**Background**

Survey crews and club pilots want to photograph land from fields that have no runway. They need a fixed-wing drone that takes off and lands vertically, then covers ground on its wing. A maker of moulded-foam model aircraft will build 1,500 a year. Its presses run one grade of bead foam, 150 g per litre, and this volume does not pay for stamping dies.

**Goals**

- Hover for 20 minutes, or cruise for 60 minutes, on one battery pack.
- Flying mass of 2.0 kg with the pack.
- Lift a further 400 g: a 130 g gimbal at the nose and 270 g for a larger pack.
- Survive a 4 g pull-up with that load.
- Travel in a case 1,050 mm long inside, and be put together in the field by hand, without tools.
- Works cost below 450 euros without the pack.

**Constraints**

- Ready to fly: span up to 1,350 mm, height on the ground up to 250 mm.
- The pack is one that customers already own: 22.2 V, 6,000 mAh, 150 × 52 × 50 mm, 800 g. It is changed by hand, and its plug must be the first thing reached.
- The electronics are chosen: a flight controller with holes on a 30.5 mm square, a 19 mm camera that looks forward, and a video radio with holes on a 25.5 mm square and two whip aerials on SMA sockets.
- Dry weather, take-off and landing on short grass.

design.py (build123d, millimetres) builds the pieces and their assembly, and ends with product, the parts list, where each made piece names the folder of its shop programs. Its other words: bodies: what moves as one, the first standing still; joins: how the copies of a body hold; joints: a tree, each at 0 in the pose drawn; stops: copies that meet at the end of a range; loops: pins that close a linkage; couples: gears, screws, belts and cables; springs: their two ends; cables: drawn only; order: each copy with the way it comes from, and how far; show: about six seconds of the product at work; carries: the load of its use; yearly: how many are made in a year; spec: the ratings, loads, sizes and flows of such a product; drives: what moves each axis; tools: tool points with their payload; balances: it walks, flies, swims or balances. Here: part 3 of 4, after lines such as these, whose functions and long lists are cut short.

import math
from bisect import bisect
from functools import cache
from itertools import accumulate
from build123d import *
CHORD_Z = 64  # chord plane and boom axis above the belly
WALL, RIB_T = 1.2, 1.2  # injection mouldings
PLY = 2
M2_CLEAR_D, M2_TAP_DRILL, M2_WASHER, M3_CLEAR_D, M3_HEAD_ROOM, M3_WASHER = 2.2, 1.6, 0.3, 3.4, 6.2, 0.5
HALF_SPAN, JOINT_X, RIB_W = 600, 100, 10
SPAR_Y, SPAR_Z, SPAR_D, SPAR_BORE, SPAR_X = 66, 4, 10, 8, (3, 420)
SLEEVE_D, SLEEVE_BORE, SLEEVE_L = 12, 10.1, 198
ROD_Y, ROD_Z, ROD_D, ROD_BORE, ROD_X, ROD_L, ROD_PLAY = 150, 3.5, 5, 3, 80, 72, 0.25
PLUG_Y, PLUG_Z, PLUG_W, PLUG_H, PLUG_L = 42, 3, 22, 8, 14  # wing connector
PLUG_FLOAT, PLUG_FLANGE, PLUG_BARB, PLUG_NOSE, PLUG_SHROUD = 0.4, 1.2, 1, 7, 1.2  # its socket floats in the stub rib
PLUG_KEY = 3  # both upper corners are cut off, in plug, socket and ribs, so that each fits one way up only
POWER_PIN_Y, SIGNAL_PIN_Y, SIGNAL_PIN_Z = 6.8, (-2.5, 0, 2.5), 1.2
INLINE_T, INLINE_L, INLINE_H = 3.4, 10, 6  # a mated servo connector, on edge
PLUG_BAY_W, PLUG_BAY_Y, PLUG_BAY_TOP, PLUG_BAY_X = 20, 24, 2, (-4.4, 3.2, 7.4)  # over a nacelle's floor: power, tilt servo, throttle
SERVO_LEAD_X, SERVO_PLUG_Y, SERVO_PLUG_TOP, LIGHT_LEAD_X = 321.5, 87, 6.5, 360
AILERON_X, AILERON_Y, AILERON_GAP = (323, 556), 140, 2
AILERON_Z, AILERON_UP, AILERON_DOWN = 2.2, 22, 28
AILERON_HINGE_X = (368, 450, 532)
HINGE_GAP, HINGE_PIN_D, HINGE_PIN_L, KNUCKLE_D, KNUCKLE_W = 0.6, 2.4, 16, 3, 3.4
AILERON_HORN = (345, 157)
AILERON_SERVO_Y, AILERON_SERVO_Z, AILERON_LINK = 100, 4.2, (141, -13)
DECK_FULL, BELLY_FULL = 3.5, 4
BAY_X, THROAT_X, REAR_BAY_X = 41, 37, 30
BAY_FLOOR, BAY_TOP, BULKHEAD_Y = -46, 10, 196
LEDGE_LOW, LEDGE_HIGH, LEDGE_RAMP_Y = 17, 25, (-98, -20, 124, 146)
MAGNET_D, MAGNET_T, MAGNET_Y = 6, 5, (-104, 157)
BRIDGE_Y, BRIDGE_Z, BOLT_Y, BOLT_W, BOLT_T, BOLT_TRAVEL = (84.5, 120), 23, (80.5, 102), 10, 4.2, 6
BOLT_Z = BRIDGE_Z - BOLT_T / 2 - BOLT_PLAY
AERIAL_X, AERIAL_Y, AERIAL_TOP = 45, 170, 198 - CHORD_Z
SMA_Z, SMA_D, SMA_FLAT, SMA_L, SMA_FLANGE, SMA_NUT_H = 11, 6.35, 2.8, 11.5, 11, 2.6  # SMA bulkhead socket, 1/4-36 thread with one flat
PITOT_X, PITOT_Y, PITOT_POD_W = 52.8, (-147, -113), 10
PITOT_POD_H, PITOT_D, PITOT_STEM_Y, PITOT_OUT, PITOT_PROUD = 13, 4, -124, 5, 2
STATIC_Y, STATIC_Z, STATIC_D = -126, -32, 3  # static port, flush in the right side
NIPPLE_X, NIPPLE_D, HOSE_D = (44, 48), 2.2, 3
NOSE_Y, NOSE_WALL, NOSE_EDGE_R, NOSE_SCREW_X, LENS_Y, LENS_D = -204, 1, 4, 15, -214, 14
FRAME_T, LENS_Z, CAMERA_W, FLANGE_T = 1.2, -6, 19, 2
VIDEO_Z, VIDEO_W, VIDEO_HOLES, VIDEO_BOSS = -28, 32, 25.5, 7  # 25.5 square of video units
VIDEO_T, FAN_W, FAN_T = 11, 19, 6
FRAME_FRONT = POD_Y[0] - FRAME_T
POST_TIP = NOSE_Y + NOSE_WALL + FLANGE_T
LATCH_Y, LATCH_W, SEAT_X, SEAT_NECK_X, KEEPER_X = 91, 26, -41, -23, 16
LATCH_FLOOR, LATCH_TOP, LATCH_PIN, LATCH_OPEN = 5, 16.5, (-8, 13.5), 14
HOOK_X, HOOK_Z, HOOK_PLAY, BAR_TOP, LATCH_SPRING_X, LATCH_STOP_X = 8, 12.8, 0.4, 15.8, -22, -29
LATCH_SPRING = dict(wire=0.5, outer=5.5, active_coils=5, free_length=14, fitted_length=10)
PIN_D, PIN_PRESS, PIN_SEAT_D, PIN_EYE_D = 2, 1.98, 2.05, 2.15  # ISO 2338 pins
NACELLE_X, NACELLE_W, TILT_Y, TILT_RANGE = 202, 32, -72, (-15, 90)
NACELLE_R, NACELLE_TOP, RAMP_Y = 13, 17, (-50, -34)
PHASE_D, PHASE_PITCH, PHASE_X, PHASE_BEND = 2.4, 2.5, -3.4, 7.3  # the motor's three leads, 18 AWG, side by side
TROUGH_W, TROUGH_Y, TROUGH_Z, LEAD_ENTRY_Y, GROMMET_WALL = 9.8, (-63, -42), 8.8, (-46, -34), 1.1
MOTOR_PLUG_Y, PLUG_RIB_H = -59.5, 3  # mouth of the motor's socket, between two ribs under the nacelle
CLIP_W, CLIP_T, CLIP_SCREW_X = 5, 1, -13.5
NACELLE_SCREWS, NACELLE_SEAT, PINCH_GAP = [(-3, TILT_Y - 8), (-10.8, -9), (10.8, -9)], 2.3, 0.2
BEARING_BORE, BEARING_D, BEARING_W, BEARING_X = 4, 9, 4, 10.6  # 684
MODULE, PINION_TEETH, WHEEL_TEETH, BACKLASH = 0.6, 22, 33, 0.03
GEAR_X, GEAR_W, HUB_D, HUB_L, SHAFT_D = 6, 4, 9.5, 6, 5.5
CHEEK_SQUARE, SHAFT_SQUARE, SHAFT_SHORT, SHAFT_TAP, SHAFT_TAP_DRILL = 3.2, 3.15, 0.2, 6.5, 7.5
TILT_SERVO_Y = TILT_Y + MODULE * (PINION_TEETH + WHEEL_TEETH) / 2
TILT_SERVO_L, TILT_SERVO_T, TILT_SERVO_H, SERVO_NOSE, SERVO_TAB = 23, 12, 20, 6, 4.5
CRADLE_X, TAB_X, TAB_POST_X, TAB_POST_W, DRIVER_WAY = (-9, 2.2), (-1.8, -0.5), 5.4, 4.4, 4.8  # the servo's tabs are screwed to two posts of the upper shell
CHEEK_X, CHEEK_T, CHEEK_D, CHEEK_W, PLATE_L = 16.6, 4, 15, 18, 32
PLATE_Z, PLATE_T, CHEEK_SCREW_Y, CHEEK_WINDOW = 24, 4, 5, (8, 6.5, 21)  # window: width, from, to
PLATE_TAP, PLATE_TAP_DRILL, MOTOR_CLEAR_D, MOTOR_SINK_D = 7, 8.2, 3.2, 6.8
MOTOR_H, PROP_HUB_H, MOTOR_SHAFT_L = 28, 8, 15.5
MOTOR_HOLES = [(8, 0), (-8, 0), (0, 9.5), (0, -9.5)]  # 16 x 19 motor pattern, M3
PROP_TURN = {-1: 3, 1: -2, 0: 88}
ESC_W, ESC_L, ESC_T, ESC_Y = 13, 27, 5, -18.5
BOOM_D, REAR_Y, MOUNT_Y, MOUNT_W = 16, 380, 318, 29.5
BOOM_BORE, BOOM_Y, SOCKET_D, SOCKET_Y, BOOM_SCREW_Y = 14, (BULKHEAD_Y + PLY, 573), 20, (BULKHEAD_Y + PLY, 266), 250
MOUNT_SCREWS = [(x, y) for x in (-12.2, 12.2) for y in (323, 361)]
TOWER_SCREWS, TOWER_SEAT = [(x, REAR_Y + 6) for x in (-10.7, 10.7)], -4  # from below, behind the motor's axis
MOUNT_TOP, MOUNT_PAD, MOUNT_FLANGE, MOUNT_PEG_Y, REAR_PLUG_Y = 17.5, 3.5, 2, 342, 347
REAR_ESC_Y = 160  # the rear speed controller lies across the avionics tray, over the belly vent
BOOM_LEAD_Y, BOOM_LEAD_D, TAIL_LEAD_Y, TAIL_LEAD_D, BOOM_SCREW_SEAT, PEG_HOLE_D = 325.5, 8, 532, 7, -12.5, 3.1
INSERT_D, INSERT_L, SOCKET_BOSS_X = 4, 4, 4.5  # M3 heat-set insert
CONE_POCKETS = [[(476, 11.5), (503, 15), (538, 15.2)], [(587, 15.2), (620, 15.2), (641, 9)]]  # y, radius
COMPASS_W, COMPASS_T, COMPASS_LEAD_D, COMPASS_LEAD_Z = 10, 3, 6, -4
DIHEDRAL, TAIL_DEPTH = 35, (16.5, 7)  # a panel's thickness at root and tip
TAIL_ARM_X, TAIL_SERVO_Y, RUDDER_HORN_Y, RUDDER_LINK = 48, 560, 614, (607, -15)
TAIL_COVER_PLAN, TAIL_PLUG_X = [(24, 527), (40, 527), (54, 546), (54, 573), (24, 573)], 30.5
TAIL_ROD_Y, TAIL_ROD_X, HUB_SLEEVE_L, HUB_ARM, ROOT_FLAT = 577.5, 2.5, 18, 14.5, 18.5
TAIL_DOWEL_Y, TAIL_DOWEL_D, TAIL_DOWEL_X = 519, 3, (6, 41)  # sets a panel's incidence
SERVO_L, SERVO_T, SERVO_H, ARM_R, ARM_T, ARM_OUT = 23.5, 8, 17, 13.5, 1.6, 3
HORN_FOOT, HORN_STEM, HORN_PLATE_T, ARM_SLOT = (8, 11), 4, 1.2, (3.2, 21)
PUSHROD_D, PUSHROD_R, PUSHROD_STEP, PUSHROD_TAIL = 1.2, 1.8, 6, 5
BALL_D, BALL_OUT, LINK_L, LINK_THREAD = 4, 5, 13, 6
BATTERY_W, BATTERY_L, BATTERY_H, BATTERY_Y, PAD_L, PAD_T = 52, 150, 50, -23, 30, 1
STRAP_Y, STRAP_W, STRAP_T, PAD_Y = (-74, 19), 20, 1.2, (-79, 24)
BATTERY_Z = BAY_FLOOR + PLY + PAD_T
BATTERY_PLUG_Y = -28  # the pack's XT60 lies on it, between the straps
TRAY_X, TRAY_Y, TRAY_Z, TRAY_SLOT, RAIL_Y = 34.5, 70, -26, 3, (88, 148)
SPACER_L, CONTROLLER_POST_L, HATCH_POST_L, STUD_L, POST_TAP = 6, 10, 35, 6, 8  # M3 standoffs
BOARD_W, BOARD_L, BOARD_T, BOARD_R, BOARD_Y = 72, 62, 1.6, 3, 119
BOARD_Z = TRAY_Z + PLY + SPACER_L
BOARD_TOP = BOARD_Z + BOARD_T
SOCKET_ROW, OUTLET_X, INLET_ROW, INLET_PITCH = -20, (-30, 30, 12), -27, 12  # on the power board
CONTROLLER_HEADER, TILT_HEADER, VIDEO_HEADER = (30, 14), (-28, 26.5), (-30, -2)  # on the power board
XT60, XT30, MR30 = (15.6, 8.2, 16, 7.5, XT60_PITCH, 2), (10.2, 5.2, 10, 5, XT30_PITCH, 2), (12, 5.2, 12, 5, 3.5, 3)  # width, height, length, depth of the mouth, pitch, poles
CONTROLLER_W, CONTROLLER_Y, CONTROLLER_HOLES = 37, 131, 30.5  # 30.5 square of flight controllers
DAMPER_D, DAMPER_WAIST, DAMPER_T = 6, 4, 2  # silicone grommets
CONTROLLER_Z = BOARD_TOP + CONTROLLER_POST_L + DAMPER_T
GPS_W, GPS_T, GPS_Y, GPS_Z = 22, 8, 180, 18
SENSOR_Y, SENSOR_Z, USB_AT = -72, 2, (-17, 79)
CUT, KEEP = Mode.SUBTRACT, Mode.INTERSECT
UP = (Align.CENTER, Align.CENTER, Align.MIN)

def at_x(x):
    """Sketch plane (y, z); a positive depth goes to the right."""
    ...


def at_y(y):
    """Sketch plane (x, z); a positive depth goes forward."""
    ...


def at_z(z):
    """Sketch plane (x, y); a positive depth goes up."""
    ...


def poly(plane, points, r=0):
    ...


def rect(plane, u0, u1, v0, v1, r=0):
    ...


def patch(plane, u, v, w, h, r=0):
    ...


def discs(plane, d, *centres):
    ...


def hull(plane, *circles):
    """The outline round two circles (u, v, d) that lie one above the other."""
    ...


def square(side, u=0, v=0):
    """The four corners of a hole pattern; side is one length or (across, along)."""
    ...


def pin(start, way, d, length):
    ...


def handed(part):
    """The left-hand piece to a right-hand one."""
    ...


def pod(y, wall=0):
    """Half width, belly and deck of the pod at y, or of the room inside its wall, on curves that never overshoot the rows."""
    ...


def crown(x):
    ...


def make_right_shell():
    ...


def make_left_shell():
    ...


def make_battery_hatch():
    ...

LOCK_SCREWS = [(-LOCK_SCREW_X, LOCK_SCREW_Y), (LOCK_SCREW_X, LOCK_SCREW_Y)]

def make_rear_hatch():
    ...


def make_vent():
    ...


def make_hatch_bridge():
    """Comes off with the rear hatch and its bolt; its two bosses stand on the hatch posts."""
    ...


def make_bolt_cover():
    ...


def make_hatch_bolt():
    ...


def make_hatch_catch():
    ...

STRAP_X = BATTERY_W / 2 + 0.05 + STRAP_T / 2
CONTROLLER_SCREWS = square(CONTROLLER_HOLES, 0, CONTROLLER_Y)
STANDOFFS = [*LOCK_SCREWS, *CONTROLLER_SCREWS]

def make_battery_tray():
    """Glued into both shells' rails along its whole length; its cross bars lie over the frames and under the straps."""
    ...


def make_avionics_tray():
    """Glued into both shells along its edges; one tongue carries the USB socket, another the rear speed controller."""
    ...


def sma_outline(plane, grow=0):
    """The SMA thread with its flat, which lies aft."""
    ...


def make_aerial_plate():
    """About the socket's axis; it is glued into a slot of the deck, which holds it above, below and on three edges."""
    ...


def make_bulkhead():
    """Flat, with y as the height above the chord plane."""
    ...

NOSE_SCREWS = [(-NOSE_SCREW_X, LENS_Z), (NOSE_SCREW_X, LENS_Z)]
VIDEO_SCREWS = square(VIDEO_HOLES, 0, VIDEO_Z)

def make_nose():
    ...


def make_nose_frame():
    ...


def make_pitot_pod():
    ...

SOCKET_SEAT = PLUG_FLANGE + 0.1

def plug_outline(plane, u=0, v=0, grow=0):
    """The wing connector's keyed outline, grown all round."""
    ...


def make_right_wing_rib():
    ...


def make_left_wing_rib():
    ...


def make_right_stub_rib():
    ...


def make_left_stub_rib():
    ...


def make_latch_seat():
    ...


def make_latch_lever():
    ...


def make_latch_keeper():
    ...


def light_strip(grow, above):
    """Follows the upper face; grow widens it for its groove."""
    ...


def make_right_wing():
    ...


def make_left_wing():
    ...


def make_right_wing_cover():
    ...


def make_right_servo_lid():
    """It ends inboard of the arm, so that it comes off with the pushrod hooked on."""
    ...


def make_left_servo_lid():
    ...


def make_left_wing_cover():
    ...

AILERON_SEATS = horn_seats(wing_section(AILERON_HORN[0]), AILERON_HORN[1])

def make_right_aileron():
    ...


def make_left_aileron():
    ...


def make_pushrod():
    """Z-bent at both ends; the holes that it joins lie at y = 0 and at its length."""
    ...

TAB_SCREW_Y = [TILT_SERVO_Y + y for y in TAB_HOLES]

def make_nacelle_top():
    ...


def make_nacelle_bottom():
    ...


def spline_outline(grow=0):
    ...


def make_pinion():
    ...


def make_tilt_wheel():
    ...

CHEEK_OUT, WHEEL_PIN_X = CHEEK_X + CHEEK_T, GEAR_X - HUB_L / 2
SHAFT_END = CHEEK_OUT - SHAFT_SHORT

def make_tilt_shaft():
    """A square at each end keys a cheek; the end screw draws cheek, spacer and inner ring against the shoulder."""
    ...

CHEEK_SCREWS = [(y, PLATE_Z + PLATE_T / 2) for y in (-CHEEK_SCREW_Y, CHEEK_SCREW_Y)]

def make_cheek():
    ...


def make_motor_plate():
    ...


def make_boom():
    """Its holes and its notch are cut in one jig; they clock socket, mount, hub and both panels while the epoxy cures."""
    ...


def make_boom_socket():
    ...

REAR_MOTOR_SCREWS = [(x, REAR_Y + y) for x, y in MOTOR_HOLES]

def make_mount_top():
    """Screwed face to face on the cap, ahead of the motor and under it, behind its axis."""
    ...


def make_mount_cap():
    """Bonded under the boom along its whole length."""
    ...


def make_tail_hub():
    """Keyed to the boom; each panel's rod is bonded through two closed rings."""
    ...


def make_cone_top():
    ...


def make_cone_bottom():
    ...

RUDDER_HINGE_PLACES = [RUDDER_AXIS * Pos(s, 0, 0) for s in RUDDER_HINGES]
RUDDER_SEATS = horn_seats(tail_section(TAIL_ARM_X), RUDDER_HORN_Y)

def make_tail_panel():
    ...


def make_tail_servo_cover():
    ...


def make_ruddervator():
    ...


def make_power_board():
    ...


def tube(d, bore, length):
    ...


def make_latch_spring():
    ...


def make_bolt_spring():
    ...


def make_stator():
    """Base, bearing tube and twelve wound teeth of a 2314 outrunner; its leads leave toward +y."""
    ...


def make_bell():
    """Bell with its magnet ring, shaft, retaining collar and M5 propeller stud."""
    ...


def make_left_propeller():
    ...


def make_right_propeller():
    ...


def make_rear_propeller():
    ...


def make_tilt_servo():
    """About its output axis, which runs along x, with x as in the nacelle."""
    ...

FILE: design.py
def make_tilt_servo_output():
    """Along z, from the shoulder that the pinion sits on."""
    with BuildPart() as part:
        extrude(discs(at_z(0), 5), amount=-9.9)
        extrude(poly(at_z(0), spline_outline()), amount=GEAR_W - 0.3)
        extrude(discs(at_z(GEAR_W), 2), amount=-7, mode=CUT)
    return part.part


def make_surface_servo():
    """About its arm, with the output axis along x."""
    front = SERVO_NOSE - SERVO_L
    with BuildPart() as part:
        extrude(rect(at_x(-ARM_OUT), front, SERVO_NOSE, -SERVO_T / 2, SERVO_T / 2, 1), amount=-SERVO_H)
        extrude(rect(at_x(-ARM_OUT - 4.5), front - SERVO_TAB, SERVO_NOSE + SERVO_TAB, -3.7, 3.7, 1.5), amount=1.2)
        extrude(discs(at_x(-ARM_OUT - 4.5), 1.8, (front - 2.5, 0), (SERVO_NOSE + 2.5, 0)), amount=1.2, mode=CUT)
        extrude(discs(at_x(-ARM_OUT), 4.05), amount=-7, mode=CUT)
    return part.part


def servo_arm(hole):
    with BuildPart() as part:
        extrude(hull(at_x(0), (0, 0, 6), (0, -ARM_R, 4.4)), amount=ARM_T / 2, both=True)
        extrude(discs(at_x(0), 6), amount=0.2 - ARM_OUT)
        extrude(discs(at_x(0), 4), amount=-ARM_OUT - 6.9)
        extrude(discs(at_x(0), 3.6), amount=2)
        extrude(discs(at_x(0), hole, (0, -ARM_R)), amount=ARM_T, both=True, mode=CUT)
        extrude(discs(at_x(0), 1.2, (0, 3.5 - ARM_R), (0, 6.5 - ARM_R)), amount=ARM_T, both=True, mode=CUT)
    return part.part


def horn(seats, y, link, hole):
    """Foot, blade and stem; about the middle of its foot, with z as in the surface."""
    eye, half = (link[0] - y, link[1]), HORN_FOOT[1] / 2
    with BuildPart() as part:
        extrude(patch(at_z(seats[0]), 0, 0, *HORN_FOOT, 1.5), amount=-HORN_PLATE_T)
        extrude(patch(at_z(seats[0]), 0, 0, ARM_T, HORN_STEM), amount=seats[1] - seats[0] + HORN_PLATE_T + 0.5)
        with BuildSketch(at_x(0)):
            Polygon((0.5 - half, seats[0] - 0.5), (eye[0] - 1.4, eye[1] + 1.4), (eye[0] + 1.4, eye[1] - 1.4), (half - 0.5, seats[0] - 0.5), align=None)
            with Locations(eye):
                Circle(2.4)
                Circle(hole / 2, mode=CUT)
        extrude(amount=ARM_T / 2, both=True)
    return part.part


def make_backplate():
    with BuildPart() as part:
        extrude(patch(at_z(0), 0, 0, *HORN_FOOT, 1.5), amount=HORN_PLATE_T)
        extrude(patch(at_z(0), 0, 0, ARM_T + 0.05, HORN_STEM + 0.05), amount=HORN_PLATE_T, mode=CUT)
    return part.part


def make_hinge_fork():
    """The fixed half of a hinge point; the axle lies along x."""
    with BuildPart() as part:
        extrude(discs(at_x(0), KNUCKLE_D), amount=KNUCKLE_W / 2, both=True)
        extrude(rect(at_x(0), -2.4, 0, -1.2, 1.2), amount=KNUCKLE_W / 2, both=True)
        extrude(discs(at_x(0), KNUCKLE_D + 0.3), amount=0.75, both=True, mode=CUT)
        extrude(discs(at_x(0), 1.2), amount=1, both=True)
        add(pin((0, -2, 0), (0, -1, 0), HINGE_PIN_D, HINGE_PIN_L - 2))
    return part.part


def make_hinge_eye():
    with BuildPart() as part:
        extrude(discs(at_x(0), KNUCKLE_D), amount=0.68, both=True)
        extrude(rect(at_x(0), 0, 2.2, -0.9, 0.9), amount=0.68, both=True)
        add(pin((0, 1.8, 0), (0, 1, 0), HINGE_PIN_D, HINGE_PIN_L - 1.8))
        extrude(discs(at_x(0), 1.28), amount=1, both=True, mode=CUT)
    return part.part


def make_ball_stud():
    """Ball at the origin, M2 stud toward -x."""
    seat = BALL_OUT - ARM_T / 2
    with BuildPart() as part:
        Sphere(BALL_D / 2)
        extrude(discs(at_x(0), 2), amount=-seat - 4)
        with BuildSketch(at_x(-seat)):
            RegularPolygon(2, 6)
        extrude(amount=1.2)
    return part.part


def make_ball_socket():
    with BuildPart() as part:
        extrude(discs(at_x(0), BALL_D + 2.4), amount=1.2, both=True)
        extrude(rect(at_x(0), 0, 5, -1.6, 1.6), amount=1.2, both=True)
        add(pin((0, 4.5, 0), (0, 1, 0), 4, LINK_L - 4.5))
        Sphere(BALL_D / 2 + 0.04, mode=CUT)
        add(pin((0, LINK_L, 0), (0, -1, 0), 2, LINK_THREAD + 1.5), mode=CUT)
    return part.part


# ================================================================ bought: electrics
def case(w, length, h, r=1):
    with BuildPart() as part:
        extrude(patch(at_z(0), 0, 0, w, length, r), amount=h)
    return part.part


def make_speed_controller():
    """In its shrink sleeve, which passes the hole in the bulkhead."""
    with BuildPart() as part:
        extrude(rect(at_y(0), -ESC_W / 2, ESC_W / 2, 0, ESC_T, 1.5), amount=ESC_L / 2, both=True)
    return part.part


def make_battery():
    with BuildPart() as part:
        extrude(rect(at_y(0), -BATTERY_W / 2, BATTERY_W / 2, 0, BATTERY_H, 4), amount=BATTERY_L / 2, both=True)
        fillet(part.faces().filter_by(Axis.Y).edges(), 2)
    return part.part


def make_strap():
    """Round the battery and under its tray."""
    w, low = STRAP_X - STRAP_T / 2, -PAD_T - PLY
    with BuildPart() as part:
        with BuildSketch(at_y(0)) as loop:
            add(rect(Plane.XY, -w, w, low, BATTERY_H))
            fillet(loop.vertices().group_by(Axis.Y)[-1], 4)
            offset(amount=STRAP_T)
            add(offset(loop.sketch, -STRAP_T, mode=Mode.PRIVATE), mode=CUT)
        extrude(amount=STRAP_W / 2, both=True)
    return part.part


def xt_outline(plane, w, h, grow=0):
    """XT and MR plugs are keyed by two cut corners."""
    w, h, key = w / 2 + grow, h / 2 + grow, 0.3 * h
    return poly(plane, [(-w, -h), (w - key, -h), (w, key - h), (w, h - key), (w - key, h), (-w, h)])


def xt_contacts(plane, h, pitch, poles):
    return discs(plane, 0.45 * h, *[((k - (poles - 1) / 2) * pitch, 0) for k in range(poles)])


def xt_socket(w, h, length, depth, pitch, poles):
    """The mouth lies at the origin and opens toward +z."""
    with BuildPart() as part:
        extrude(xt_outline(at_z(0), w, h), amount=-length)
        extrude(xt_outline(at_z(0), w, h, -0.8), amount=-depth, mode=CUT)
        extrude(xt_contacts(at_z(-depth), h, pitch, poles), amount=depth - 1)
    return part.part


def xt_plug(w, h, length, depth, pitch, poles):
    with BuildPart() as part:
        extrude(xt_outline(at_z(0), w, h), amount=length / 2)
        extrude(xt_outline(at_z(0), w, h, -0.85), amount=0.2 - depth)
        extrude(xt_contacts(at_z(-depth), h, pitch, poles), amount=depth - 0.5, mode=CUT)
    return part.part


XT30_PAIR_L = 1.5 * XT30[2]


def make_inline_xt30():
    """Plug and socket, mated, lying along y."""
    with BuildPart() as part:
        extrude(xt_outline(at_y(0), *XT30[:2]), amount=XT30_PAIR_L / 2, both=True)
    return part.part


def make_inline_plug():
    """Plug and socket of a servo lead, mated, on edge along y; a groove parts them."""
    with BuildPart() as part:
        extrude(patch(at_y(0), 0, 0, INLINE_T, INLINE_H, 0.5), amount=INLINE_L / 2, both=True)
        with BuildSketch(at_y(1)):
            Rectangle(INLINE_T, INLINE_H)
            Rectangle(INLINE_T - 1, INLINE_H - 1, mode=CUT)
        extrude(amount=0.3, mode=CUT)
    return part.part


def make_lead_clip():
    """Under the motor plate; it holds the three phase leads side by side."""
    half, high, foot = 1.5 * PHASE_PITCH, PHASE_D, CLIP_SCREW_X - CLIP_W / 2
    with BuildPart() as part:
        extrude(rect(at_y(0), PHASE_X - half - CLIP_T, PHASE_X + half + CLIP_T, -high - CLIP_T, 0, 0.3), amount=CLIP_W / 2, both=True)
        extrude(rect(at_z(0), foot, PHASE_X, -CLIP_W / 2, CLIP_W / 2, 1), amount=-CLIP_T)
        extrude(rect(at_y(0), PHASE_X - half, PHASE_X + half, -high, 0), amount=CLIP_W / 2, both=True, mode=CUT)
        extrude(discs(at_z(0), M2_CLEAR_D, (CLIP_SCREW_X, 0)), amount=-CLIP_T, mode=CUT)
    return part.part


def make_nacelle_grommet():
    """About the underside of its seat."""
    length = LEAD_ENTRY_Y[1] - LEAD_ENTRY_Y[0]
    with BuildPart() as part:
        extrude(patch(at_z(0), 0, 0, TROUGH_W, length, 2), amount=WALL)
        extrude(patch(at_z(0), 0, 0, TROUGH_W + 2, length + 2, 3), amount=-0.8)
        extrude(patch(at_z(0), 0, 0, TROUGH_W - 2 * GROMMET_WALL, length - 2 * GROMMET_WALL, 1), amount=2, both=True, mode=CUT)
    return part.part


def make_boom_grommet():
    """About the underside of its flange."""
    with BuildPart() as part:
        extrude(discs(at_z(0), BOOM_LEAD_D), amount=-2.5)
        extrude(discs(at_z(0), BOOM_LEAD_D + 2.5), amount=1)
        extrude(discs(at_z(0), BOOM_LEAD_D - 2 * GROMMET_WALL), amount=3, both=True, mode=CUT)
    return part.part


def wing_contacts(plane, grow=0):
    return discs(plane, 3.5 + grow, (-POWER_PIN_Y, 0), (POWER_PIN_Y, 0)) + discs(plane, 1 + grow, *[(y, z) for y in SIGNAL_PIN_Y for z in (-SIGNAL_PIN_Z, SIGNAL_PIN_Z)])

def socket_nose(grow=0):
    return plug_outline(at_x(0), grow=grow / 2 - PLUG_SHROUD)


def make_wing_plug():
    """Its pins stand 2 back in a shroud, which draws the socket into line before they touch."""
    with BuildPart() as part:
        extrude(plug_outline(at_x(0)), amount=PLUG_L)
        extrude(socket_nose(0.1), amount=PLUG_NOSE + 0.2, mode=CUT)
        chamfer(part.faces().sort_by(Axis.X)[0].inner_wires()[0].edges(), 0.5)
        extrude(wing_contacts(at_x(2)), amount=PLUG_NOSE - 1)
    return part.part


def make_wing_socket():
    """Snaps into its window, where flange and barbs leave it free to follow the plug."""
    side, catch = PLUG_W / 2, -RIB_W - PLUG_FLOAT
    with BuildPart() as part:
        extrude(socket_nose(), amount=PLUG_NOSE)
        chamfer(part.faces().sort_by(Axis.X)[-1].edges(), 0.5)
        extrude(socket_nose(), amount=-PLUG_FLANGE)
        extrude(plug_outline(at_x(-SOCKET_SEAT)), amount=SOCKET_SEAT - PLUG_L)
        extrude(plug_outline(at_x(-SOCKET_SEAT), grow=1.5), amount=PLUG_FLANGE)
        for hand in (-1, 1):
            extrude(rect(at_z(0), -PLUG_L, -2.5, hand * (side - 2), hand * (side - 1)), amount=PLUG_H / 2, both=True, mode=CUT)
            extrude(poly(at_z(1 - PLUG_H / 2), [(-PLUG_L, hand * side), (catch, hand * side), (catch, hand * (side + PLUG_BARB))]), amount=PLUG_H - PLUG_KEY - 1.5, dir=(0, 0, 1))
        extrude(wing_contacts(at_x(PLUG_NOSE), 0.05), amount=-6, mode=CUT)
    return part.part


CONTROLLER_H = BOARD_T + 4.3


def make_flight_controller():
    """Board, processor, inertial sensors and four rows of keyed sockets."""
    with BuildPart() as part:
        extrude(patch(at_z(0), 0, 0, CONTROLLER_W, CONTROLLER_W, 3), amount=BOARD_T)
        extrude(discs(at_z(0), DAMPER_WAIST, *square(CONTROLLER_HOLES)), amount=BOARD_T, mode=CUT)
        extrude(patch(at_z(BOARD_T), 0, 0, 14, 14), amount=1.5)
        extrude(discs(at_z(BOARD_T), 3, (-10, -8), (10, 8)), amount=1)
        with BuildSketch(at_z(BOARD_T)):
            with PolarLocations(CONTROLLER_W / 2 - 3, 4):
                Rectangle(5, 23)
        extrude(amount=CONTROLLER_H - BOARD_T)
    return part.part


def make_damper():
    """About the flight controller's underside."""
    with BuildPart() as part:
        extrude(discs(at_z(0), DAMPER_WAIST), amount=BOARD_T)
        extrude(discs(at_z(0), DAMPER_D), amount=-DAMPER_T)
        extrude(discs(at_z(BOARD_T), DAMPER_D), amount=DAMPER_T)
        extrude(discs(at_z(-DAMPER_T), 3.1), amount=BOARD_T + 2 * DAMPER_T, mode=CUT)
    return part.part


def make_gps():
    """Board below, patch aerial above."""
    with BuildPart() as part:
        extrude(patch(at_z(0), 0, 0, GPS_W, GPS_W, 2), amount=GPS_T - 4)
        extrude(patch(at_z(0), 0, 0, GPS_W - 4, GPS_W - 4, 1), amount=GPS_T)
    return part.part


def make_video_unit():
    """Its fan blows the nose's air over its fins."""
    with BuildPart() as part:
        extrude(patch(at_y(0), 0, 0, VIDEO_W, VIDEO_W, 3), amount=VIDEO_T)
        with BuildSketch(at_y(-2)):
            with Locations(*square(VIDEO_HOLES + 2)):
                RectangleRounded(8, 8, 2)
        extrude(amount=VIDEO_T, mode=CUT)
        with BuildSketch(at_y(-VIDEO_T)):
            with Locations(*[(x, 0) for x in (-12, -8, -4, 4, 8, 12)]):
                Rectangle(2, 16)
        extrude(amount=-3, mode=CUT)
        extrude(discs(at_y(0), 2.4, *square(VIDEO_HOLES)), amount=2, mode=CUT)
        with BuildSketch(at_y(-VIDEO_T)):
            RectangleRounded(FAN_W, FAN_W, 2.5)
            Circle(FAN_W / 2 - 0.8, mode=CUT)
            Circle(4)
            with PolarLocations(6, 7):
                Rectangle(4.6, 0.8, rotation=25)
        extrude(amount=FAN_T)
    return part.part


CAMERA_L = 18


def make_camera():
    """About the back of its bracket; it looks toward -y. The lens holder has the M12 x 0.5 mount."""
    with BuildPart() as part:
        extrude(patch(at_y(0), 0, 0, CAMERA_W, CAMERA_W, 2), amount=-CAMERA_L)
        extrude(patch(at_y(0), 0, 0, 2 * NOSE_SCREW_X + 8, CAMERA_W, 3), amount=FLANGE_T)
        extrude(discs(at_y(0), LENS_D), amount=POST_TIP - LENS_Y - 3.5)
        extrude(discs(at_y(LENS_Y - POST_TIP + 3.5), 12), amount=-9, mode=CUT)
        extrude(discs(at_y(0), 2.4, (-NOSE_SCREW_X, 0), (NOSE_SCREW_X, 0)), amount=FLANGE_T, mode=CUT)
    return part.part


def make_lens():
    with BuildPart() as part:
        extrude(discs(at_y(0), LENS_D + 1), amount=-3.5)
        chamfer(part.edges().sort_by(Axis.Y)[0], 0.6)
        extrude(discs(at_y(0), 12), amount=-11)
        extrude(discs(at_y(0), 10), amount=-0.6, taper=50, mode=CUT)
    return part.part


def nipple(y, z):
    """For a 2 x 3 hose."""
    with BuildPart() as part:
        extrude(discs(at_x(NIPPLE_X[0]), NIPPLE_D, (y, z)), amount=NIPPLE_X[1] - NIPPLE_X[0])
        extrude(discs(at_x(NIPPLE_X[0]), 1.2, (y, z)), amount=NIPPLE_X[1] - NIPPLE_X[0], mode=CUT)
    return part.part


def make_pitot():
    """Takes total pressure only; its stem passes inboard through the fuselage's wall."""
    x, tip = PITOT_X + PITOT_OUT, PITOT_Y[0] - PITOT_PROUD
    with BuildPart() as part:
        with BuildLine() as path:
            FilletPolyline((x, tip), (x, PITOT_STEM_Y), (NIPPLE_X[1], PITOT_STEM_Y), radius=3)
        with BuildSketch(at_y(tip)):
            with Locations((x, 0)):
                Circle(PITOT_D / 2)
                Circle(1, mode=CUT)
        sweep(path=path.line)
        add(nipple(PITOT_STEM_Y, 0))
    return part.part


def make_static_port():
    half, belly, _ = pod(STATIC_Y)
    skin = round(half * (1 - (STATIC_Z / belly / crown(half)) ** BELLY_FULL) ** (1 / BELLY_FULL), 1)
    with BuildPart() as part:
        extrude(discs(at_x(skin), STATIC_D, (STATIC_Y, STATIC_Z)), amount=NIPPLE_X[1] - skin)
        extrude(discs(at_x(skin), 1, (STATIC_Y, STATIC_Z)), amount=NIPPLE_X[1] - skin, mode=CUT)
        add(nipple(STATIC_Y, STATIC_Z))
    return part.part


def make_aerial_socket():
    """About the face of its flange."""
    with BuildPart() as part:
        extrude(discs(at_z(0), SMA_FLANGE), amount=-1.6)
        extrude(sma_outline(at_z(0)), amount=SMA_L)
        extrude(discs(at_z(0), 4), amount=-7)
    return part.part


def make_aerial_nut():
    """With its toothed washer."""
    with BuildPart() as part:
        add(nut(SMA_D, 8, SMA_NUT_H))
        add(tube(10.5, SMA_D, 0.6))
    return part.part


AERIAL_FOOT = PLY + SMA_NUT_H + 0.9


def make_aerial():
    """Whip with its SMA nut and knuckle; about the socket's flange."""
    top = AERIAL_TOP - SMA_Z
    with BuildPart() as part:
        with BuildSketch(Plane.XZ) as side:
            Polygon((SMA_D / 2, AERIAL_FOOT), (4.3, AERIAL_FOOT), (4.3, 29), (3.5, 30), (3.5, 41), (4, 42), (4, 53), (3.2, 55), (2.8, top - 18), (3.7, top - 16), (3.7, top),
                    (0, top), (0, SMA_L), (SMA_D / 2, SMA_L), align=None)
            fillet(side.vertices().group_by(Axis.Y)[-1].sort_by(Axis.X)[-1], 2.5)
        revolve(axis=Axis.Z)
    return part.part


def make_usb_socket():
    """An upright USB-C socket on a small board."""
    with BuildPart() as part:
        extrude(patch(at_z(0), 0, 0, 12, 16, 1), amount=2)
        with BuildSketch(at_z(2)):
            with Locations((0, -3)):
                SlotOverall(9, 3.3)
                SlotOverall(8.4, 2.6, mode=CUT)
        extrude(amount=7)
        extrude(patch(at_z(2), 0, 5, 9, 4), amount=4)
    return part.part


# ================================================================ bought: standard parts
def pan_screw(d, length, head, high, point=0):
    """ISO 7045, or with a point the same head on a thread-forming screw."""
    with BuildPart() as part:
        with BuildSketch(Plane.XZ) as side:
            tip = [(0.2, -length), (d / 2, point - length)] if point else [(0.38 * d, -length), (d / 2, 0.12 * d - length)]
            Polygon((0, -length), *tip, (d / 2, 0), (head / 2, 0), (head / 2, high), (0, high), align=None)
            fillet(side.vertices().group_by(Axis.Y)[-1].sort_by(Axis.X)[-1], high / 2)
        revolve(axis=Axis.Z)
        with BuildSketch(at_z(high)):
            Rectangle(0.55 * head, 0.13 * head)
            Rectangle(0.13 * head, 0.55 * head)
        extrude(amount=-0.6 * high, mode=CUT)
    return part.part


def socket_screw(d, length, head, high, key, kind):
    """ISO 4762 cap, ISO 7380 button or ISO 10642 countersunk screw."""
    heads = {"cap": [(d / 2, 0), (head / 2, 0), (head / 2, high - 0.2), (head / 2 - 0.15, high), (0, high)],
             "button": [(d / 2, 0), (head / 2, 0), (head / 2, 0.25), (0.45 * head, 0.4 * high), (0.35 * head, 0.78 * high), (0.21 * head, high), (0, high)],
             "countersunk": [(d / 2, -high), (head / 2, 0), (0, 0)]}
    with BuildPart() as part:
        with BuildSketch(Plane.XZ):
            Polygon((0, -length), (0.38 * d, -length), (d / 2, 0.12 * d - length), *heads[kind], align=None)
        revolve(axis=Axis.Z)
        with BuildSketch(at_z(heads[kind][-1][1])):
            RegularPolygon(key / 2, 6, major_radius=False)
        extrude(amount=-0.6 * high, mode=CUT)
    return part.part


def nut(d, flats, high, collar=0):
    with BuildPart() as part:
        with BuildSketch():
            RegularPolygon(flats / 2, 6, major_radius=False)
        extrude(amount=high)
        if collar:
            extrude(discs(at_z(high), flats - 0.5), amount=collar, taper=20)
        extrude(discs(at_z(0), d), amount=high + collar, mode=CUT)
    return part.part


def standoff(length):
    """M3, tapped at the top, with a stud below."""
    with BuildPart() as part:
        with BuildSketch():
            RegularPolygon(2.75, 6, major_radius=False)
        extrude(amount=length)
        extrude(discs(at_z(0), 3), amount=-STUD_L)
        extrude(discs(at_z(length), 3), amount=-min(POST_TAP, length - 1), mode=CUT)
    return part.part


def dowel(d, length):
    with BuildPart() as part:
        Cylinder(d / 2, length, align=UP)
        chamfer(part.edges().filter_by(GeomType.CIRCLE), 0.2)
    return part.part


def make_insert():
    with BuildPart() as part:
        extrude(discs(at_z(0), INSERT_D), amount=-INSERT_L)
        extrude(discs(at_z(0), 3), amount=-INSERT_L, mode=CUT)
    return part.part


def make_link_rod():
    with BuildPart() as part:
        extrude(discs(at_z(0), 2), amount=-LINK_ROD_L)
    return part.part


# ================================================================ places; of a pair, the left one comes first
HANDS = (-1, 1)
AIR = Pos(0, 0, CHORD_Z)
TO_RIGHT, TO_LEFT = Plane.YZ.location, Plane((0, 0, 0), (0, 1, 0), (-1, 0, 0)).location  # a piece's z along the span
TO_NOSE, TO_TAIL, OVER = Rot(90, 0, 0), Rot(-90, 0, 0), Rot(180, 0, 0)
SPANWISE = {-1: TO_LEFT, 1: TO_RIGHT}


def outboard(x, y, z):
    """A place on each wing, with the piece's x pointing to the tip."""
    return [AIR * Pos(hand * x, y, z) * Rot(0, 0, 90 - 90 * hand) for hand in HANDS]


def paired(x, y, z):
    return [AIR * Pos(hand * x, y, z) for hand in HANDS]


NACELLES, LATCHES = paired(NACELLE_X, 0, 0), outboard(JOINT_X, LATCH_Y, 0)
TILTS = [place * Pos(0, TILT_Y, 0) for place in NACELLES]
TILT_SERVOS = [place * Pos(0, TILT_SERVO_Y, 0) for place in NACELLES]
PINIONS = [place * Pos(GEAR_X, 0, 0) * TO_RIGHT * Rot(0, 0, 180 / PINION_TEETH) for place in TILT_SERVOS]
BEARINGS = [place * SPANWISE[hand] * Pos(0, 0, BEARING_X) for place in TILTS for hand in HANDS]
MOTORS = [*(place * Pos(0, 0, PLATE_Z + PLATE_T) for place in TILTS), AIR * Pos(0, REAR_Y, MOUNT_TOP) * Rot(0, 0, 180)]
PROPS = [place * Pos(0, 0, MOTOR_H) * Rot(0, 0, PROP_TURN[hand]) for place, hand in zip(MOTORS, (-1, 1, 0))]
ESC_Z, REAR_ESC_Z = WALL - NACELLE_R + 0.05, TRAY_Z + PLY + 0.05
MOTOR_PLUG_Z, REAR_PLUG_Z = -NACELLE_R - MR30[1] / 2 - 0.05, MOUNT_TOP - WALL - MR30[1] / 2 - 0.05
MOTOR_MOUTHS = [*(place * Pos(PHASE_X, MOTOR_PLUG_Y, MOTOR_PLUG_Z) * TO_NOSE for place in NACELLES), AIR * Pos(0, REAR_PLUG_Y, REAR_PLUG_Z) * TO_TAIL]
PANELS = [AIR * Rot(0, -turn, 0) for turn in (180 - DIHEDRAL, DIHEDRAL)]
AILERON_SERVOS = [place * Rot(0, 90 - 90 * hand, 0) for hand, place in zip(HANDS, paired(AILERON_HORN[0], AILERON_SERVO_Y, AILERON_SERVO_Z))]
TAIL_SERVOS = [panel * Pos(TAIL_ARM_X, TAIL_SERVO_Y, 0) for panel in PANELS]
HINGES = [*(AIR * Pos(hand * x, AILERON_Y, AILERON_Z) for hand in HANDS for x in AILERON_HINGE_X), *(panel * place for panel in PANELS for place in RUDDER_HINGE_PLACES)]
PUSHROD_TURN = math.degrees(math.atan2(AILERON_LINK[1] - AILERON_SERVO_Z + ARM_R, AILERON_LINK[0] - AILERON_SERVO_Y))
PUSHRODS = [place * Rot(PUSHROD_TURN, 90 - 90 * hand, 0) for hand, place in zip(HANDS, paired(AILERON_HORN[0], AILERON_SERVO_Y, AILERON_SERVO_Z - ARM_R))]
BALL_ENDS = [(TAIL_SERVO_Y, -ARM_R), RUDDER_LINK]
LINK_TURN = math.degrees(math.atan2(RUDDER_LINK[1] + ARM_R, RUDDER_LINK[0] - TAIL_SERVO_Y))
LINK_ROD_L = round(math.dist(*BALL_ENDS)) - 2 * (LINK_L - LINK_THREAD)
BALLS = [panel * Pos(TAIL_ARM_X + BALL_OUT, y, z) * Rot(LINK_TURN + 180 * k, 0, 0) for panel in PANELS for k, (y, z) in enumerate(BALL_ENDS)]
BOARD = AIR * Pos(0, BOARD_Y, BOARD_TOP)
BATTERY_MOUTH = AIR * Pos(0, BATTERY_PLUG_Y, BATTERY_Z + BATTERY_H + XT60[1] / 2) * TO_NOSE
OUTLETS = [BOARD * Pos(x, SOCKET_ROW, XT30[2]) for x in OUTLET_X]
HEADER_H, COMPASS_Y = 9, CONE_POCKETS[1][-1][0]
POWER_PLUG_Z, NACELLE_PLUG_Z = PLUG_BAY_TOP - 0.05 - XT30[1] / 2, PLUG_BAY_TOP - 0.05 - INLINE_H / 2
SERVO_PLUG_Z, TAIL_PLUG_Z = SERVO_PLUG_TOP - 0.05 - INLINE_H / 2, (INLINE_H - SERVO_T) / 2
WING_PLUGS = [(NACELLE_X + PLUG_BAY_X[1], PLUG_BAY_Y, NACELLE_PLUG_Z), (NACELLE_X + PLUG_BAY_X[2], PLUG_BAY_Y, NACELLE_PLUG_Z), (SERVO_LEAD_X, SERVO_PLUG_Y, SERVO_PLUG_Z)]
INLINE_PLUGS = [*(AIR * Pos(hand * x, y, z) for hand in HANDS for x, y, z in WING_PLUGS), *(panel * Pos(TAIL_PLUG_X, TAIL_LEAD_Y, TAIL_PLUG_Z) * Rot(0, 0, 90) for panel in PANELS)]
SHAFT_ENDS = [place * SPANWISE[hand] * Pos(0, 0, CHEEK_OUT) for place in TILTS for hand in HANDS]
REAR_MOTOR_SEATS = [AIR * Pos(x, y, MOUNT_TOP - MOUNT_PAD) * OVER for x, y in REAR_MOTOR_SCREWS]

if __name__ == "__main__":
    magnet, tapping_screw, m2_washer = dowel(MAGNET_D, MAGNET_T), pan_screw(2.2, 9.5, 4.2, 1.8, 1.8), tube(5, M2_CLEAR_D, M2_WASHER)

    def button_screw(length):
        return socket_screw(3, length, 5.7, 1.65, 2, "button")

    def cap_screw(length):
        return socket_screw(2, length, 3.8, 2, 1.5, "cap")

    def copies(piece, places):
        return [place * piece for place in places]

    assembly = Compound(children=[
        AIR * make_right_shell(),  # Right shell-1
        AIR * make_left_shell(),  # Left shell-1
        AIR * make_battery_hatch(),  # Battery hatch-1
        AIR * make_hatch_catch(),  # Hatch catch-1
        AIR * make_rear_hatch(),  # Rear hatch-1
        AIR * make_vent(),  # Vent-1
        AIR * make_hatch_bridge(),  # Hatch bridge-1
        AIR * make_bolt_cover(),  # Bolt cover-1
        AIR * make_hatch_bolt(),  # Hatch bolt-1
        AIR * Pos(0, BOLT_Y[1], BOLT_Z) * TO_TAIL * make_bolt_spring(),  # Bolt spring-1
        *copies(button_screw(12), [AIR * Pos(x, y, LEDGE_HIGH) for x, y in LOCK_SCREWS]),  # Hatch screw
        *copies(magnet, [AIR * Pos(0, y, z) for y in MAGNET_Y for z in (LEDGE_LOW - MAGNET_T - 0.05, LEDGE_LOW + 0.05)]),  # Magnet
        AIR * Pos(0, 0, BAY_FLOOR) * make_battery_tray(),  # Battery tray-1
        *copies(case(BATTERY_W - 8, PAD_L, PAD_T, 3), [AIR * Pos(0, y, BAY_FLOOR + PLY) for y in PAD_Y]),  # Grip pad
        AIR * Pos(0, BATTERY_Y, BATTERY_Z) * make_battery(),  # Battery-1
        *copies(make_strap(), [AIR * Pos(0, y, BATTERY_Z) for y in STRAP_Y]),  # Battery strap
        AIR * Pos(0, 0, TRAY_Z) * make_avionics_tray(),  # Avionics tray-1
        AIR * Pos(0, BULKHEAD_Y + PLY, 0) * TO_NOSE * make_bulkhead(),  # Bulkhead-1
        AIR * Pos(0, BOARD_Y, BOARD_Z) * make_power_board(),  # Power board-1
        AIR * Pos(0, CONTROLLER_Y, CONTROLLER_Z) * make_flight_controller(),  # Flight controller-1
        *copies(standoff(SPACER_L), [AIR * Pos(x, y, TRAY_Z + PLY) for x, y in STANDOFFS]),  # Board spacer
        *copies(nut(3, 5.5, 2.4, 1.6), [AIR * Pos(x, y, TRAY_Z) * OVER for x, y in STANDOFFS]),  # Board nut
        *copies(standoff(HATCH_POST_L), [AIR * Pos(x, y, BOARD_TOP) for x, y in LOCK_SCREWS]),  # Hatch post
        *copies(standoff(CONTROLLER_POST_L), [AIR * Pos(x, y, BOARD_TOP) for x, y in CONTROLLER_SCREWS]),  # Controller post
        *copies(make_damper(), [AIR * Pos(x, y, CONTROLLER_Z) for x, y in CONTROLLER_SCREWS]),  # Damper
        *copies(button_screw(10), [AIR * Pos(x, y, CONTROLLER_Z + BOARD_T + DAMPER_T) for x, y in CONTROLLER_SCREWS]),  # Board screw
        BATTERY_MOUTH * xt_socket(*XT60),  # Battery socket-1
        BATTERY_MOUTH * xt_plug(*XT60),  # Battery plug-1
        *copies(xt_socket(*XT30), OUTLETS),  # Outlet socket
        *copies(xt_plug(*XT30), OUTLETS),  # Outlet plug
        BOARD * Pos(*CONTROLLER_HEADER, 0) * case(5.8, 22.4, HEADER_H, 0.5),  # Controller header-1
        BOARD * Pos(*TILT_HEADER, 0) * case(12.4, 5.8, HEADER_H, 0.5),  # Tilt header-1
        BOARD * Pos(*VIDEO_HEADER, 0) * case(7.4, 5.8, HEADER_H, 0.5),  # Video header-1
        AIR * Pos(*USB_AT, TRAY_Z + PLY) * make_usb_socket(),  # USB socket-1
        AIR * Pos(0, GPS_Y, GPS_Z - GPS_T) * make_gps(),  # Satellite receiver-1
        AIR * Pos(-BAY_X, SENSOR_Y, SENSOR_Z) * TO_RIGHT * case(20, 12, 4),  # Radio receiver-1
        AIR * Pos(BAY_X, SENSOR_Y, SENSOR_Z) * TO_LEFT * case(20, 12, 8),  # Airspeed sensor-1
        AIR * make_pitot(),  # Pitot-1
        AIR * make_pitot_pod(),  # Pitot pod-1
        AIR * make_static_port(),  # Static port-1
        *copies(make_aerial_plate(), [place * Pos(0, 0, PLY * (hand < 0)) * Rot(0, 90 - 90 * hand, 0) for hand, place in zip(HANDS, paired(AERIAL_X, AERIAL_Y, SMA_Z))]),  # Aerial plate
        *copies(make_aerial_socket(), paired(AERIAL_X, AERIAL_Y, SMA_Z)),  # Aerial socket
        *copies(make_aerial_nut(), paired(AERIAL_X, AERIAL_Y, SMA_Z + PLY)),  # Aerial nut
        *copies(make_aerial(), paired(AERIAL_X, AERIAL_Y, SMA_Z)),  # Aerial
        AIR * make_nose_frame(),  # Nose frame-1
        AIR * make_nose(),  # Nose-1
        AIR * Pos(0, POST_TIP, LENS_Z) * make_camera(),  # Camera-1
        AIR * Pos(0, LENS_Y, LENS_Z) * make_lens(),  # Lens-1
        AIR * Pos(0, FRAME_FRONT - VIDEO_BOSS, VIDEO_Z) * make_video_unit(),  # Video unit-1
        *copies(tapping_screw, [AIR * Pos(x, FRAME_FRONT - VIDEO_BOSS - 2, z) * TO_NOSE for x, z in VIDEO_SCREWS]),  # Video screw
        *copies(tapping_screw, [AIR * Pos(x, NOSE_Y, z) * TO_NOSE for x, z in NOSE_SCREWS]),  # Nose screw
        AIR * Pos(-SLEEVE_L / 2, SPAR_Y, SPAR_Z) * TO_RIGHT * tube(SLEEVE_D, SLEEVE_BORE, SLEEVE_L),  # Spar sleeve-1
        AIR * make_left_stub_rib(),  # Left stub rib-1
        AIR * make_right_stub_rib(),  # Right stub rib-1
        *copies(make_wing_socket(), outboard(JOINT_X, PLUG_Y, PLUG_Z)),  # Wing socket
        *copies(make_latch_seat(), LATCHES),  # Latch seat
        *copies(make_latch_lever(), LATCHES),  # Latch lever
        *copies(dowel(PIN_D, LATCH_W), [place * Pos(LATCH_PIN[0], -LATCH_W / 2, LATCH_PIN[1]) * TO_TAIL for place in LATCHES]),  # Latch pin
        *copies(make_latch_spring(), [place * Pos(LATCH_SPRING_X, 0, LATCH_TOP - LATCH_SPRING["fitted_length"]) for place in LATCHES]),  # Latch spring
        *copies(make_latch_keeper(), LATCHES),  # Latch keeper
        AIR * make_left_wing(),  # Left wing-1
        AIR * make_right_wing(),  # Right wing-1
        AIR * make_left_wing_rib(),  # Left wing rib-1
        AIR * make_right_wing_rib(),  # Right wing rib-1
        AIR * make_left_wing_cover(),  # Left wing cover-1
        AIR * make_right_wing_cover(),  # Right wing cover-1
        AIR * make_left_servo_lid(),  # Left servo lid-1
        AIR * make_right_servo_lid(),  # Right servo lid-1
        *copies(tube(SPAR_D, SPAR_BORE, SPAR_X[1] - SPAR_X[0]), [place * TO_RIGHT for place in outboard(SPAR_X[0], SPAR_Y, SPAR_Z)]),  # Spar
        *copies(tube(ROD_D, ROD_BORE, ROD_L), [place * TO_RIGHT for place in (*outboard(ROD_X, ROD_Y, ROD_Z), *(panel * Pos(TAIL_ROD_X, TAIL_ROD_Y, 0) for panel in PANELS))]),  # Locating rod
        *copies(make_wing_plug(), outboard(JOINT_X, PLUG_Y, PLUG_Z)),  # Wing plug
        *copies(make_inline_xt30(), paired(NACELLE_X + PLUG_BAY_X[0], PLUG_BAY_Y, POWER_PLUG_Z)),  # Power connector
        *copies(make_inline_plug(), INLINE_PLUGS),  # Servo connector
        AIR * handed(light_strip(0, 0.3)),  # Left light strip-1
        AIR * light_strip(0, 0.3),  # Right light strip-1
        AIR * make_left_aileron(),  # Left aileron-1
        AIR * make_right_aileron(),  # Right aileron-1
        *copies(make_hinge_fork(), HINGES),  # Hinge fork
        *copies(make_hinge_eye(), HINGES),  # Hinge eye
        *copies(make_surface_servo(), AILERON_SERVOS),  # Aileron servo
        *copies(servo_arm(PUSHROD_D + 0.1), outboard(AILERON_HORN[0], AILERON_SERVO_Y, AILERON_SERVO_Z)),  # Aileron servo arm
        *copies(horn(AILERON_SEATS, AILERON_HORN[1], AILERON_LINK, PUSHROD_D + 0.1), paired(*AILERON_HORN, 0)),  # Aileron horn
        *copies(make_pushrod(), PUSHRODS),  # Pushrod
        *copies(make_backplate(), [*paired(*AILERON_HORN, AILERON_SEATS[1]), *(panel * Pos(TAIL_ARM_X, RUDDER_HORN_Y, RUDDER_SEATS[1]) for panel in PANELS)]),  # Backplate
        *copies(make_nacelle_top(), NACELLES),  # Nacelle top
        *copies(make_nacelle_bottom(), NACELLES),  # Nacelle bottom
        *copies(tapping_screw, [place * Pos(x, y, -NACELLE_SEAT) * OVER for place in NACELLES for x, y in NACELLE_SCREWS]),  # Nacelle screw
        *copies(make_nacelle_grommet(), [place * Pos(PHASE_X, sum(LEAD_ENTRY_Y) / 2, -NACELLE_R) for place in NACELLES]),  # Nacelle grommet
        *copies(make_speed_controller(), [*(place * Pos(0, ESC_Y, ESC_Z) for place in NACELLES), AIR * Pos(0, REAR_ESC_Y, REAR_ESC_Z) * Rot(0, 0, 90)]),  # Speed controller
        *copies(xt_socket(*MR30), MOTOR_MOUTHS),  # Motor socket
        *copies(xt_plug(*MR30), MOTOR_MOUTHS),  # Motor plug
        *copies(make_tilt_servo(), TILT_SERVOS),  # Tilt servo
        *copies(pan_screw(2.2, 6.5, 4.2, 1.8, 1.8), [place * Pos(TAB_X[0], y, 0) * TO_LEFT for place in NACELLES for y in TAB_SCREW_Y]),  # Servo screw
        *copies(make_tilt_servo_output(), PINIONS),  # Tilt servo output
        *copies(make_pinion(), PINIONS),  # Pinion
        *copies(m2_washer, [place * Pos(0, 0, GEAR_W) for place in PINIONS]),  # Pinion washer
        *copies(pan_screw(2, 5, 4, 1.6), [place * Pos(0, 0, GEAR_W + M2_WASHER) for place in PINIONS]),  # Pinion screw
        *copies(make_tilt_shaft(), [place * TO_RIGHT for place in TILTS]),  # Tilt shaft
        *copies(make_tilt_wheel(), [place * Pos(GEAR_X, 0, 0) * TO_RIGHT for place in TILTS]),  # Tilt wheel
        *copies(dowel(PIN_D, 8), [place * Pos(WHEEL_PIN_X, -4, 0) * TO_TAIL for place in TILTS]),  # Wheel pin
        *copies(tube(5.6, BEARING_BORE, BEARING_W), BEARINGS),  # Bearing inner ring
        *copies(tube(BEARING_D, 5.9, BEARING_W), BEARINGS),  # Bearing outer ring
        *copies(tube(SHAFT_D, BEARING_BORE + 0.1, CHEEK_X - BEARING_X - BEARING_W), [place * Pos(0, 0, BEARING_W) for place in BEARINGS]),  # Cheek spacer
        *copies(make_cheek(), [place * Pos(x, 0, 0) * TO_RIGHT for place in TILTS for x in (-CHEEK_OUT, CHEEK_X)]),  # Cheek
        *copies(m2_washer, SHAFT_ENDS),  # Shaft washer
        *copies(cap_screw(6), [place * Pos(0, 0, M2_WASHER) for place in SHAFT_ENDS]),  # Shaft screw
        *copies(make_motor_plate(), [place * Pos(0, 0, PLATE_Z) for place in TILTS]),  # Motor plate
        *copies(cap_screw(10), [place * Pos(hand * CHEEK_OUT, y, z) * SPANWISE[hand] for place in TILTS for hand in HANDS for y, z in CHEEK_SCREWS]),  # Cheek screw
        *copies(socket_screw(3, 8, 6.7, 1.86, 2, "countersunk"), [place * Pos(x, y, PLATE_Z + 0.05) * OVER for place in TILTS for x, y in MOTOR_HOLES]),  # Motor screw
        *copies(make_lead_clip(), [place * Pos(0, 0, PLATE_Z) for place in TILTS]),  # Lead clip
        *copies(cap_screw(4), [place * Pos(CLIP_SCREW_X, 0, PLATE_Z - CLIP_T) * OVER for place in TILTS]),  # Clip screw
        *copies(make_stator(), MOTORS),  # Motor stator
        *copies(make_bell(), MOTORS),  # Motor bell
        PROPS[0] * make_left_propeller(),  # Left propeller-1
        PROPS[1] * make_right_propeller(),  # Right propeller-1
        PROPS[2] * make_rear_propeller(),  # Rear propeller-1
        *copies(nut(5, 8, 4.7, 1.5), [place * Pos(0, 0, PROP_HUB_H) for place in PROPS]),  # Propeller nut
        AIR * make_boom_socket(),  # Boom socket-1
        AIR * make_boom(),  # Boom-1
        AIR * Pos(0, BOOM_SCREW_Y, BOOM_SCREW_SEAT) * OVER * make_insert(),  # Boom insert-1
        AIR * Pos(0, BOOM_SCREW_Y, BOOM_SCREW_SEAT) * OVER * button_screw(6),  # Boom screw-1
        AIR * Pos(0, BOOM_LEAD_Y, BOOM_D / 2) * make_boom_grommet(),  # Boom grommet-1
        AIR * make_mount_top(),  # Mount top-1
        AIR * make_mount_cap(),  # Mount cap-1

        *copies(tapping_screw, [*(AIR * Pos(x, y, MOUNT_FLANGE) for x, y in MOUNT_SCREWS), *(AIR * Pos(x, y, TOWER_SEAT) * OVER for x, y in TOWER_SCREWS)]),  # Mount screw
        *copies(tube(7, 3.2, M3_WASHER), REAR_MOTOR_SEATS),  # Rear motor washer
        *copies(button_screw(8), [place * Pos(0, 0, M3_WASHER) for place in REAR_MOTOR_SEATS]),  # Rear motor screw
        AIR * make_tail_hub(),  # Tail hub-1
        AIR * make_cone_top(),  # Cone top-1
        AIR * make_cone_bottom(),  # Cone bottom-1
        AIR * Pos(0, COMPASS_Y, 0) * TO_NOSE * case(COMPASS_W, COMPASS_W, COMPASS_T),  # Compass-1
        *copies(make_tail_panel(), PANELS),  # Tail panel
        *copies(dowel(TAIL_DOWEL_D, TAIL_DOWEL_X[1] - TAIL_DOWEL_X[0]), [panel * Pos(TAIL_DOWEL_X[0], TAIL_DOWEL_Y, 0) * TO_RIGHT for panel in PANELS]),  # Tail dowel
        *copies(make_tail_servo_cover(), PANELS),  # Tail servo cover
        *copies(make_ruddervator(), PANELS),  # Ruddervator
        *copies(make_surface_servo(), TAIL_SERVOS),  # Tail servo
        *copies(servo_arm(2.05), TAIL_SERVOS),  # Tail servo arm
        *copies(horn(RUDDER_SEATS, RUDDER_HORN_Y, RUDDER_LINK, 2.05), [panel * Pos(TAIL_ARM_X, RUDDER_HORN_Y, 0) for panel in PANELS]),  # Tail horn
        *copies(make_ball_stud(), BALLS),  # Ball stud
        *copies(make_ball_socket(), BALLS),  # Ball socket
        *copies(nut(2, 4, 1.6), [place * Pos(-BALL_OUT - ARM_T / 2, 0, 0) * TO_LEFT for place in BALLS]),  # Ball nut
        *copies(make_link_rod(), [place * Pos(0, LINK_L - LINK_THREAD, 0) * TO_NOSE for place in BALLS[::2]]),  # Link rod
        *copies(nut(2, 4, 1.6), [place * Pos(0, LINK_L, 0) * TO_TAIL for place in BALLS]),  # Link nut
    ])


# ================================================================ the product
SIDES = list(zip((1, 2), HANDS, ("left", "right"), ("Left", "Right")))
LEFT, RIGHT, FORE, AFT, BELOW, ABOVE = (-1, 0, 0), (1, 0, 0), (0, -1, 0), (0, 1, 0), (0, 0, -1), (0, 0, 1)


def spot(place, x=0, y=0, z=0):
    return [round(v, 3) for v in (place * Pos(x, y, z)).position]


def way(place, direction):
    return [round(v, 5) for v in (place * Pos(direction)).position - place.position]


def nth(name, k, each):
    """The k-th set of copies, where each set has so many."""
    return [f"{name}-{(k - 1) * each + i + 1}" for i in range(each)]


def made(name, material, finish, **more):
    return {name: {"folder": name.lower().replace(" ", "_"), "material": material, "finish": finish, **more}}


def foam(*names):
    return {key: value for name in names for key, value in made(name, "foam", WHITE).items()}


def bought(name, what, finish=None, grams=None, material=None, **more):
    told = {"finish": finish, "grams": grams, "material": material}
    return {name: {"bought": what, **{key: value for key, value in told.items() if value}, **more}}


def thread(male, d, pitch, start, end):
    return {"male": male, "d": d, "pitch": pitch, "from": list(start), "to": list(end)}


def bought_standoff(name, length, grams):
    threads = [thread(True, 3, 0.5, (0, 0, -STUD_L), (0, 0, 0)), thread(False, 3, 0.5, (0, 0, length), (0, 0, length - min(POST_TAP, length - 1)))]
    return bought(name, f"nylon hexagon standoff M3 x {length}, male and female", BLACK, grams, "PA6", threads=threads)


WHITE, BLACK, GREY, CARBON = "#e4e1e4 plastic", "#2e2e30 plastic", "#6b6b6e plastic", "#252527 plastic"
MOTOR = "brushless outrunner motor 2314 900 KV 22.2 V 500 W"
TILT_SERVO = "metal-gear servo 23 x 12 x 20, 6 V 0.5 N m, 180 degrees"
WING_SERVO = "metal-gear servo 23.5 x 8 x 17, 6 V 0.28 N m, with arm"
HINGE_POINT, BALL_LINK = "nylon hinge point 2.4 x 32", "ball link M2 with 4 mm ball"

pieces = {
    **foam("Right shell", "Left shell", "Battery hatch", "Rear hatch", "Right wing", "Left wing", "Right wing cover", "Left wing cover", "Right servo lid", "Left servo lid",
           "Right aileron", "Left aileron", "Cone top", "Cone bottom", "Tail panel", "Tail servo cover", "Ruddervator"),
    **made("Nose", "ASA", "#222224 plastic"), **made("Nose frame", "ASA", "#222224 plastic"), **made("Pitot pod", "ASA", BLACK), **made("Vent", "ASA", BLACK),
    **made("Hatch bridge", "ABS", BLACK), **made("Bolt cover", "ABS", BLACK), **made("Hatch bolt", "acetal (POM)", BLACK), **made("Hatch catch", "PA6-GF30", BLACK),
    **made("Right stub rib", "ASA", WHITE), **made("Left stub rib", "ASA", WHITE), **made("Right wing rib", "ASA", WHITE), **made("Left wing rib", "ASA", WHITE),
    **made("Latch seat", "PA6-GF30", GREY), **made("Latch keeper", "PA6-GF30", GREY), **made("Latch lever", "PA6-GF30", "#414143 plastic"),
    **made("Latch spring", "stainless steel 304", "stainless steel"), **made("Bolt spring", "stainless steel 304", "stainless steel"),
    **made("Nacelle top", "PA6-GF30", "#3a3a3c plastic"), **made("Nacelle bottom", "PA6-GF30", "#3a3a3c plastic"),
    **made("Mount top", "PA6-GF30", BLACK), **made("Mount cap", "PA6-GF30", BLACK), **made("Boom socket", "PA6-GF30", BLACK), **made("Tail hub", "PA6-GF30", BLACK),
    **made("Battery tray", "plywood", "plywood"), **made("Avionics tray", "plywood", "plywood"), **made("Bulkhead", "plywood", "plywood"), **made("Aerial plate", "plywood", "plywood"),
    **made("Pinion", "brass C360", "brass"), **made("Tilt wheel", "aluminium 7075-T6", "aluminium"),
    **made("Tilt shaft", "stainless steel 303", "stainless steel", threads=[thread(False, 2, 0.4, (0, 0, hand * SHAFT_END), (0, 0, hand * (SHAFT_END - SHAFT_TAP))) for hand in HANDS]),
    **made("Cheek", "aluminium 6061-T6", "black anodised aluminium"),
    **made("Motor plate", "aluminium 6061-T6", "aluminium",
           threads=[*(thread(False, 2, 0.4, (hand * CHEEK_X, y, PLATE_T / 2), (hand * (CHEEK_X - PLATE_TAP), y, PLATE_T / 2)) for hand in HANDS for y in (-CHEEK_SCREW_Y, CHEEK_SCREW_Y)),
                    thread(False, 2, 0.4, (CLIP_SCREW_X, 0, 0), (CLIP_SCREW_X, 0, PLATE_T))]),
    **made("Pushrod", "stainless steel 304", "stainless steel"),  # hard-drawn spring wire
    **made("Power board", "FR4", "green plastic"),
    **bought("Motor stator", MOTOR, "aluminium", 36, "aluminium", threads=[thread(False, 3, 0.5, (x, y, 0), (x, y, 4.5)) for x, y in MOTOR_HOLES]),
    **bought("Motor bell", MOTOR, "black paint", 26, "steel", threads=[thread(True, 5, 0.8, (0, 0, MOTOR_H + MOTOR_SHAFT_L), (0, 0, MOTOR_H + 4))]),
    **bought("Left propeller", "multirotor propeller 8 x 4.5 inch, clockwise", BLACK, 9, "PA6-GF30"),
    **bought("Right propeller", "multirotor propeller 8 x 4.5 inch, anticlockwise", BLACK, 9, "PA6-GF30"),
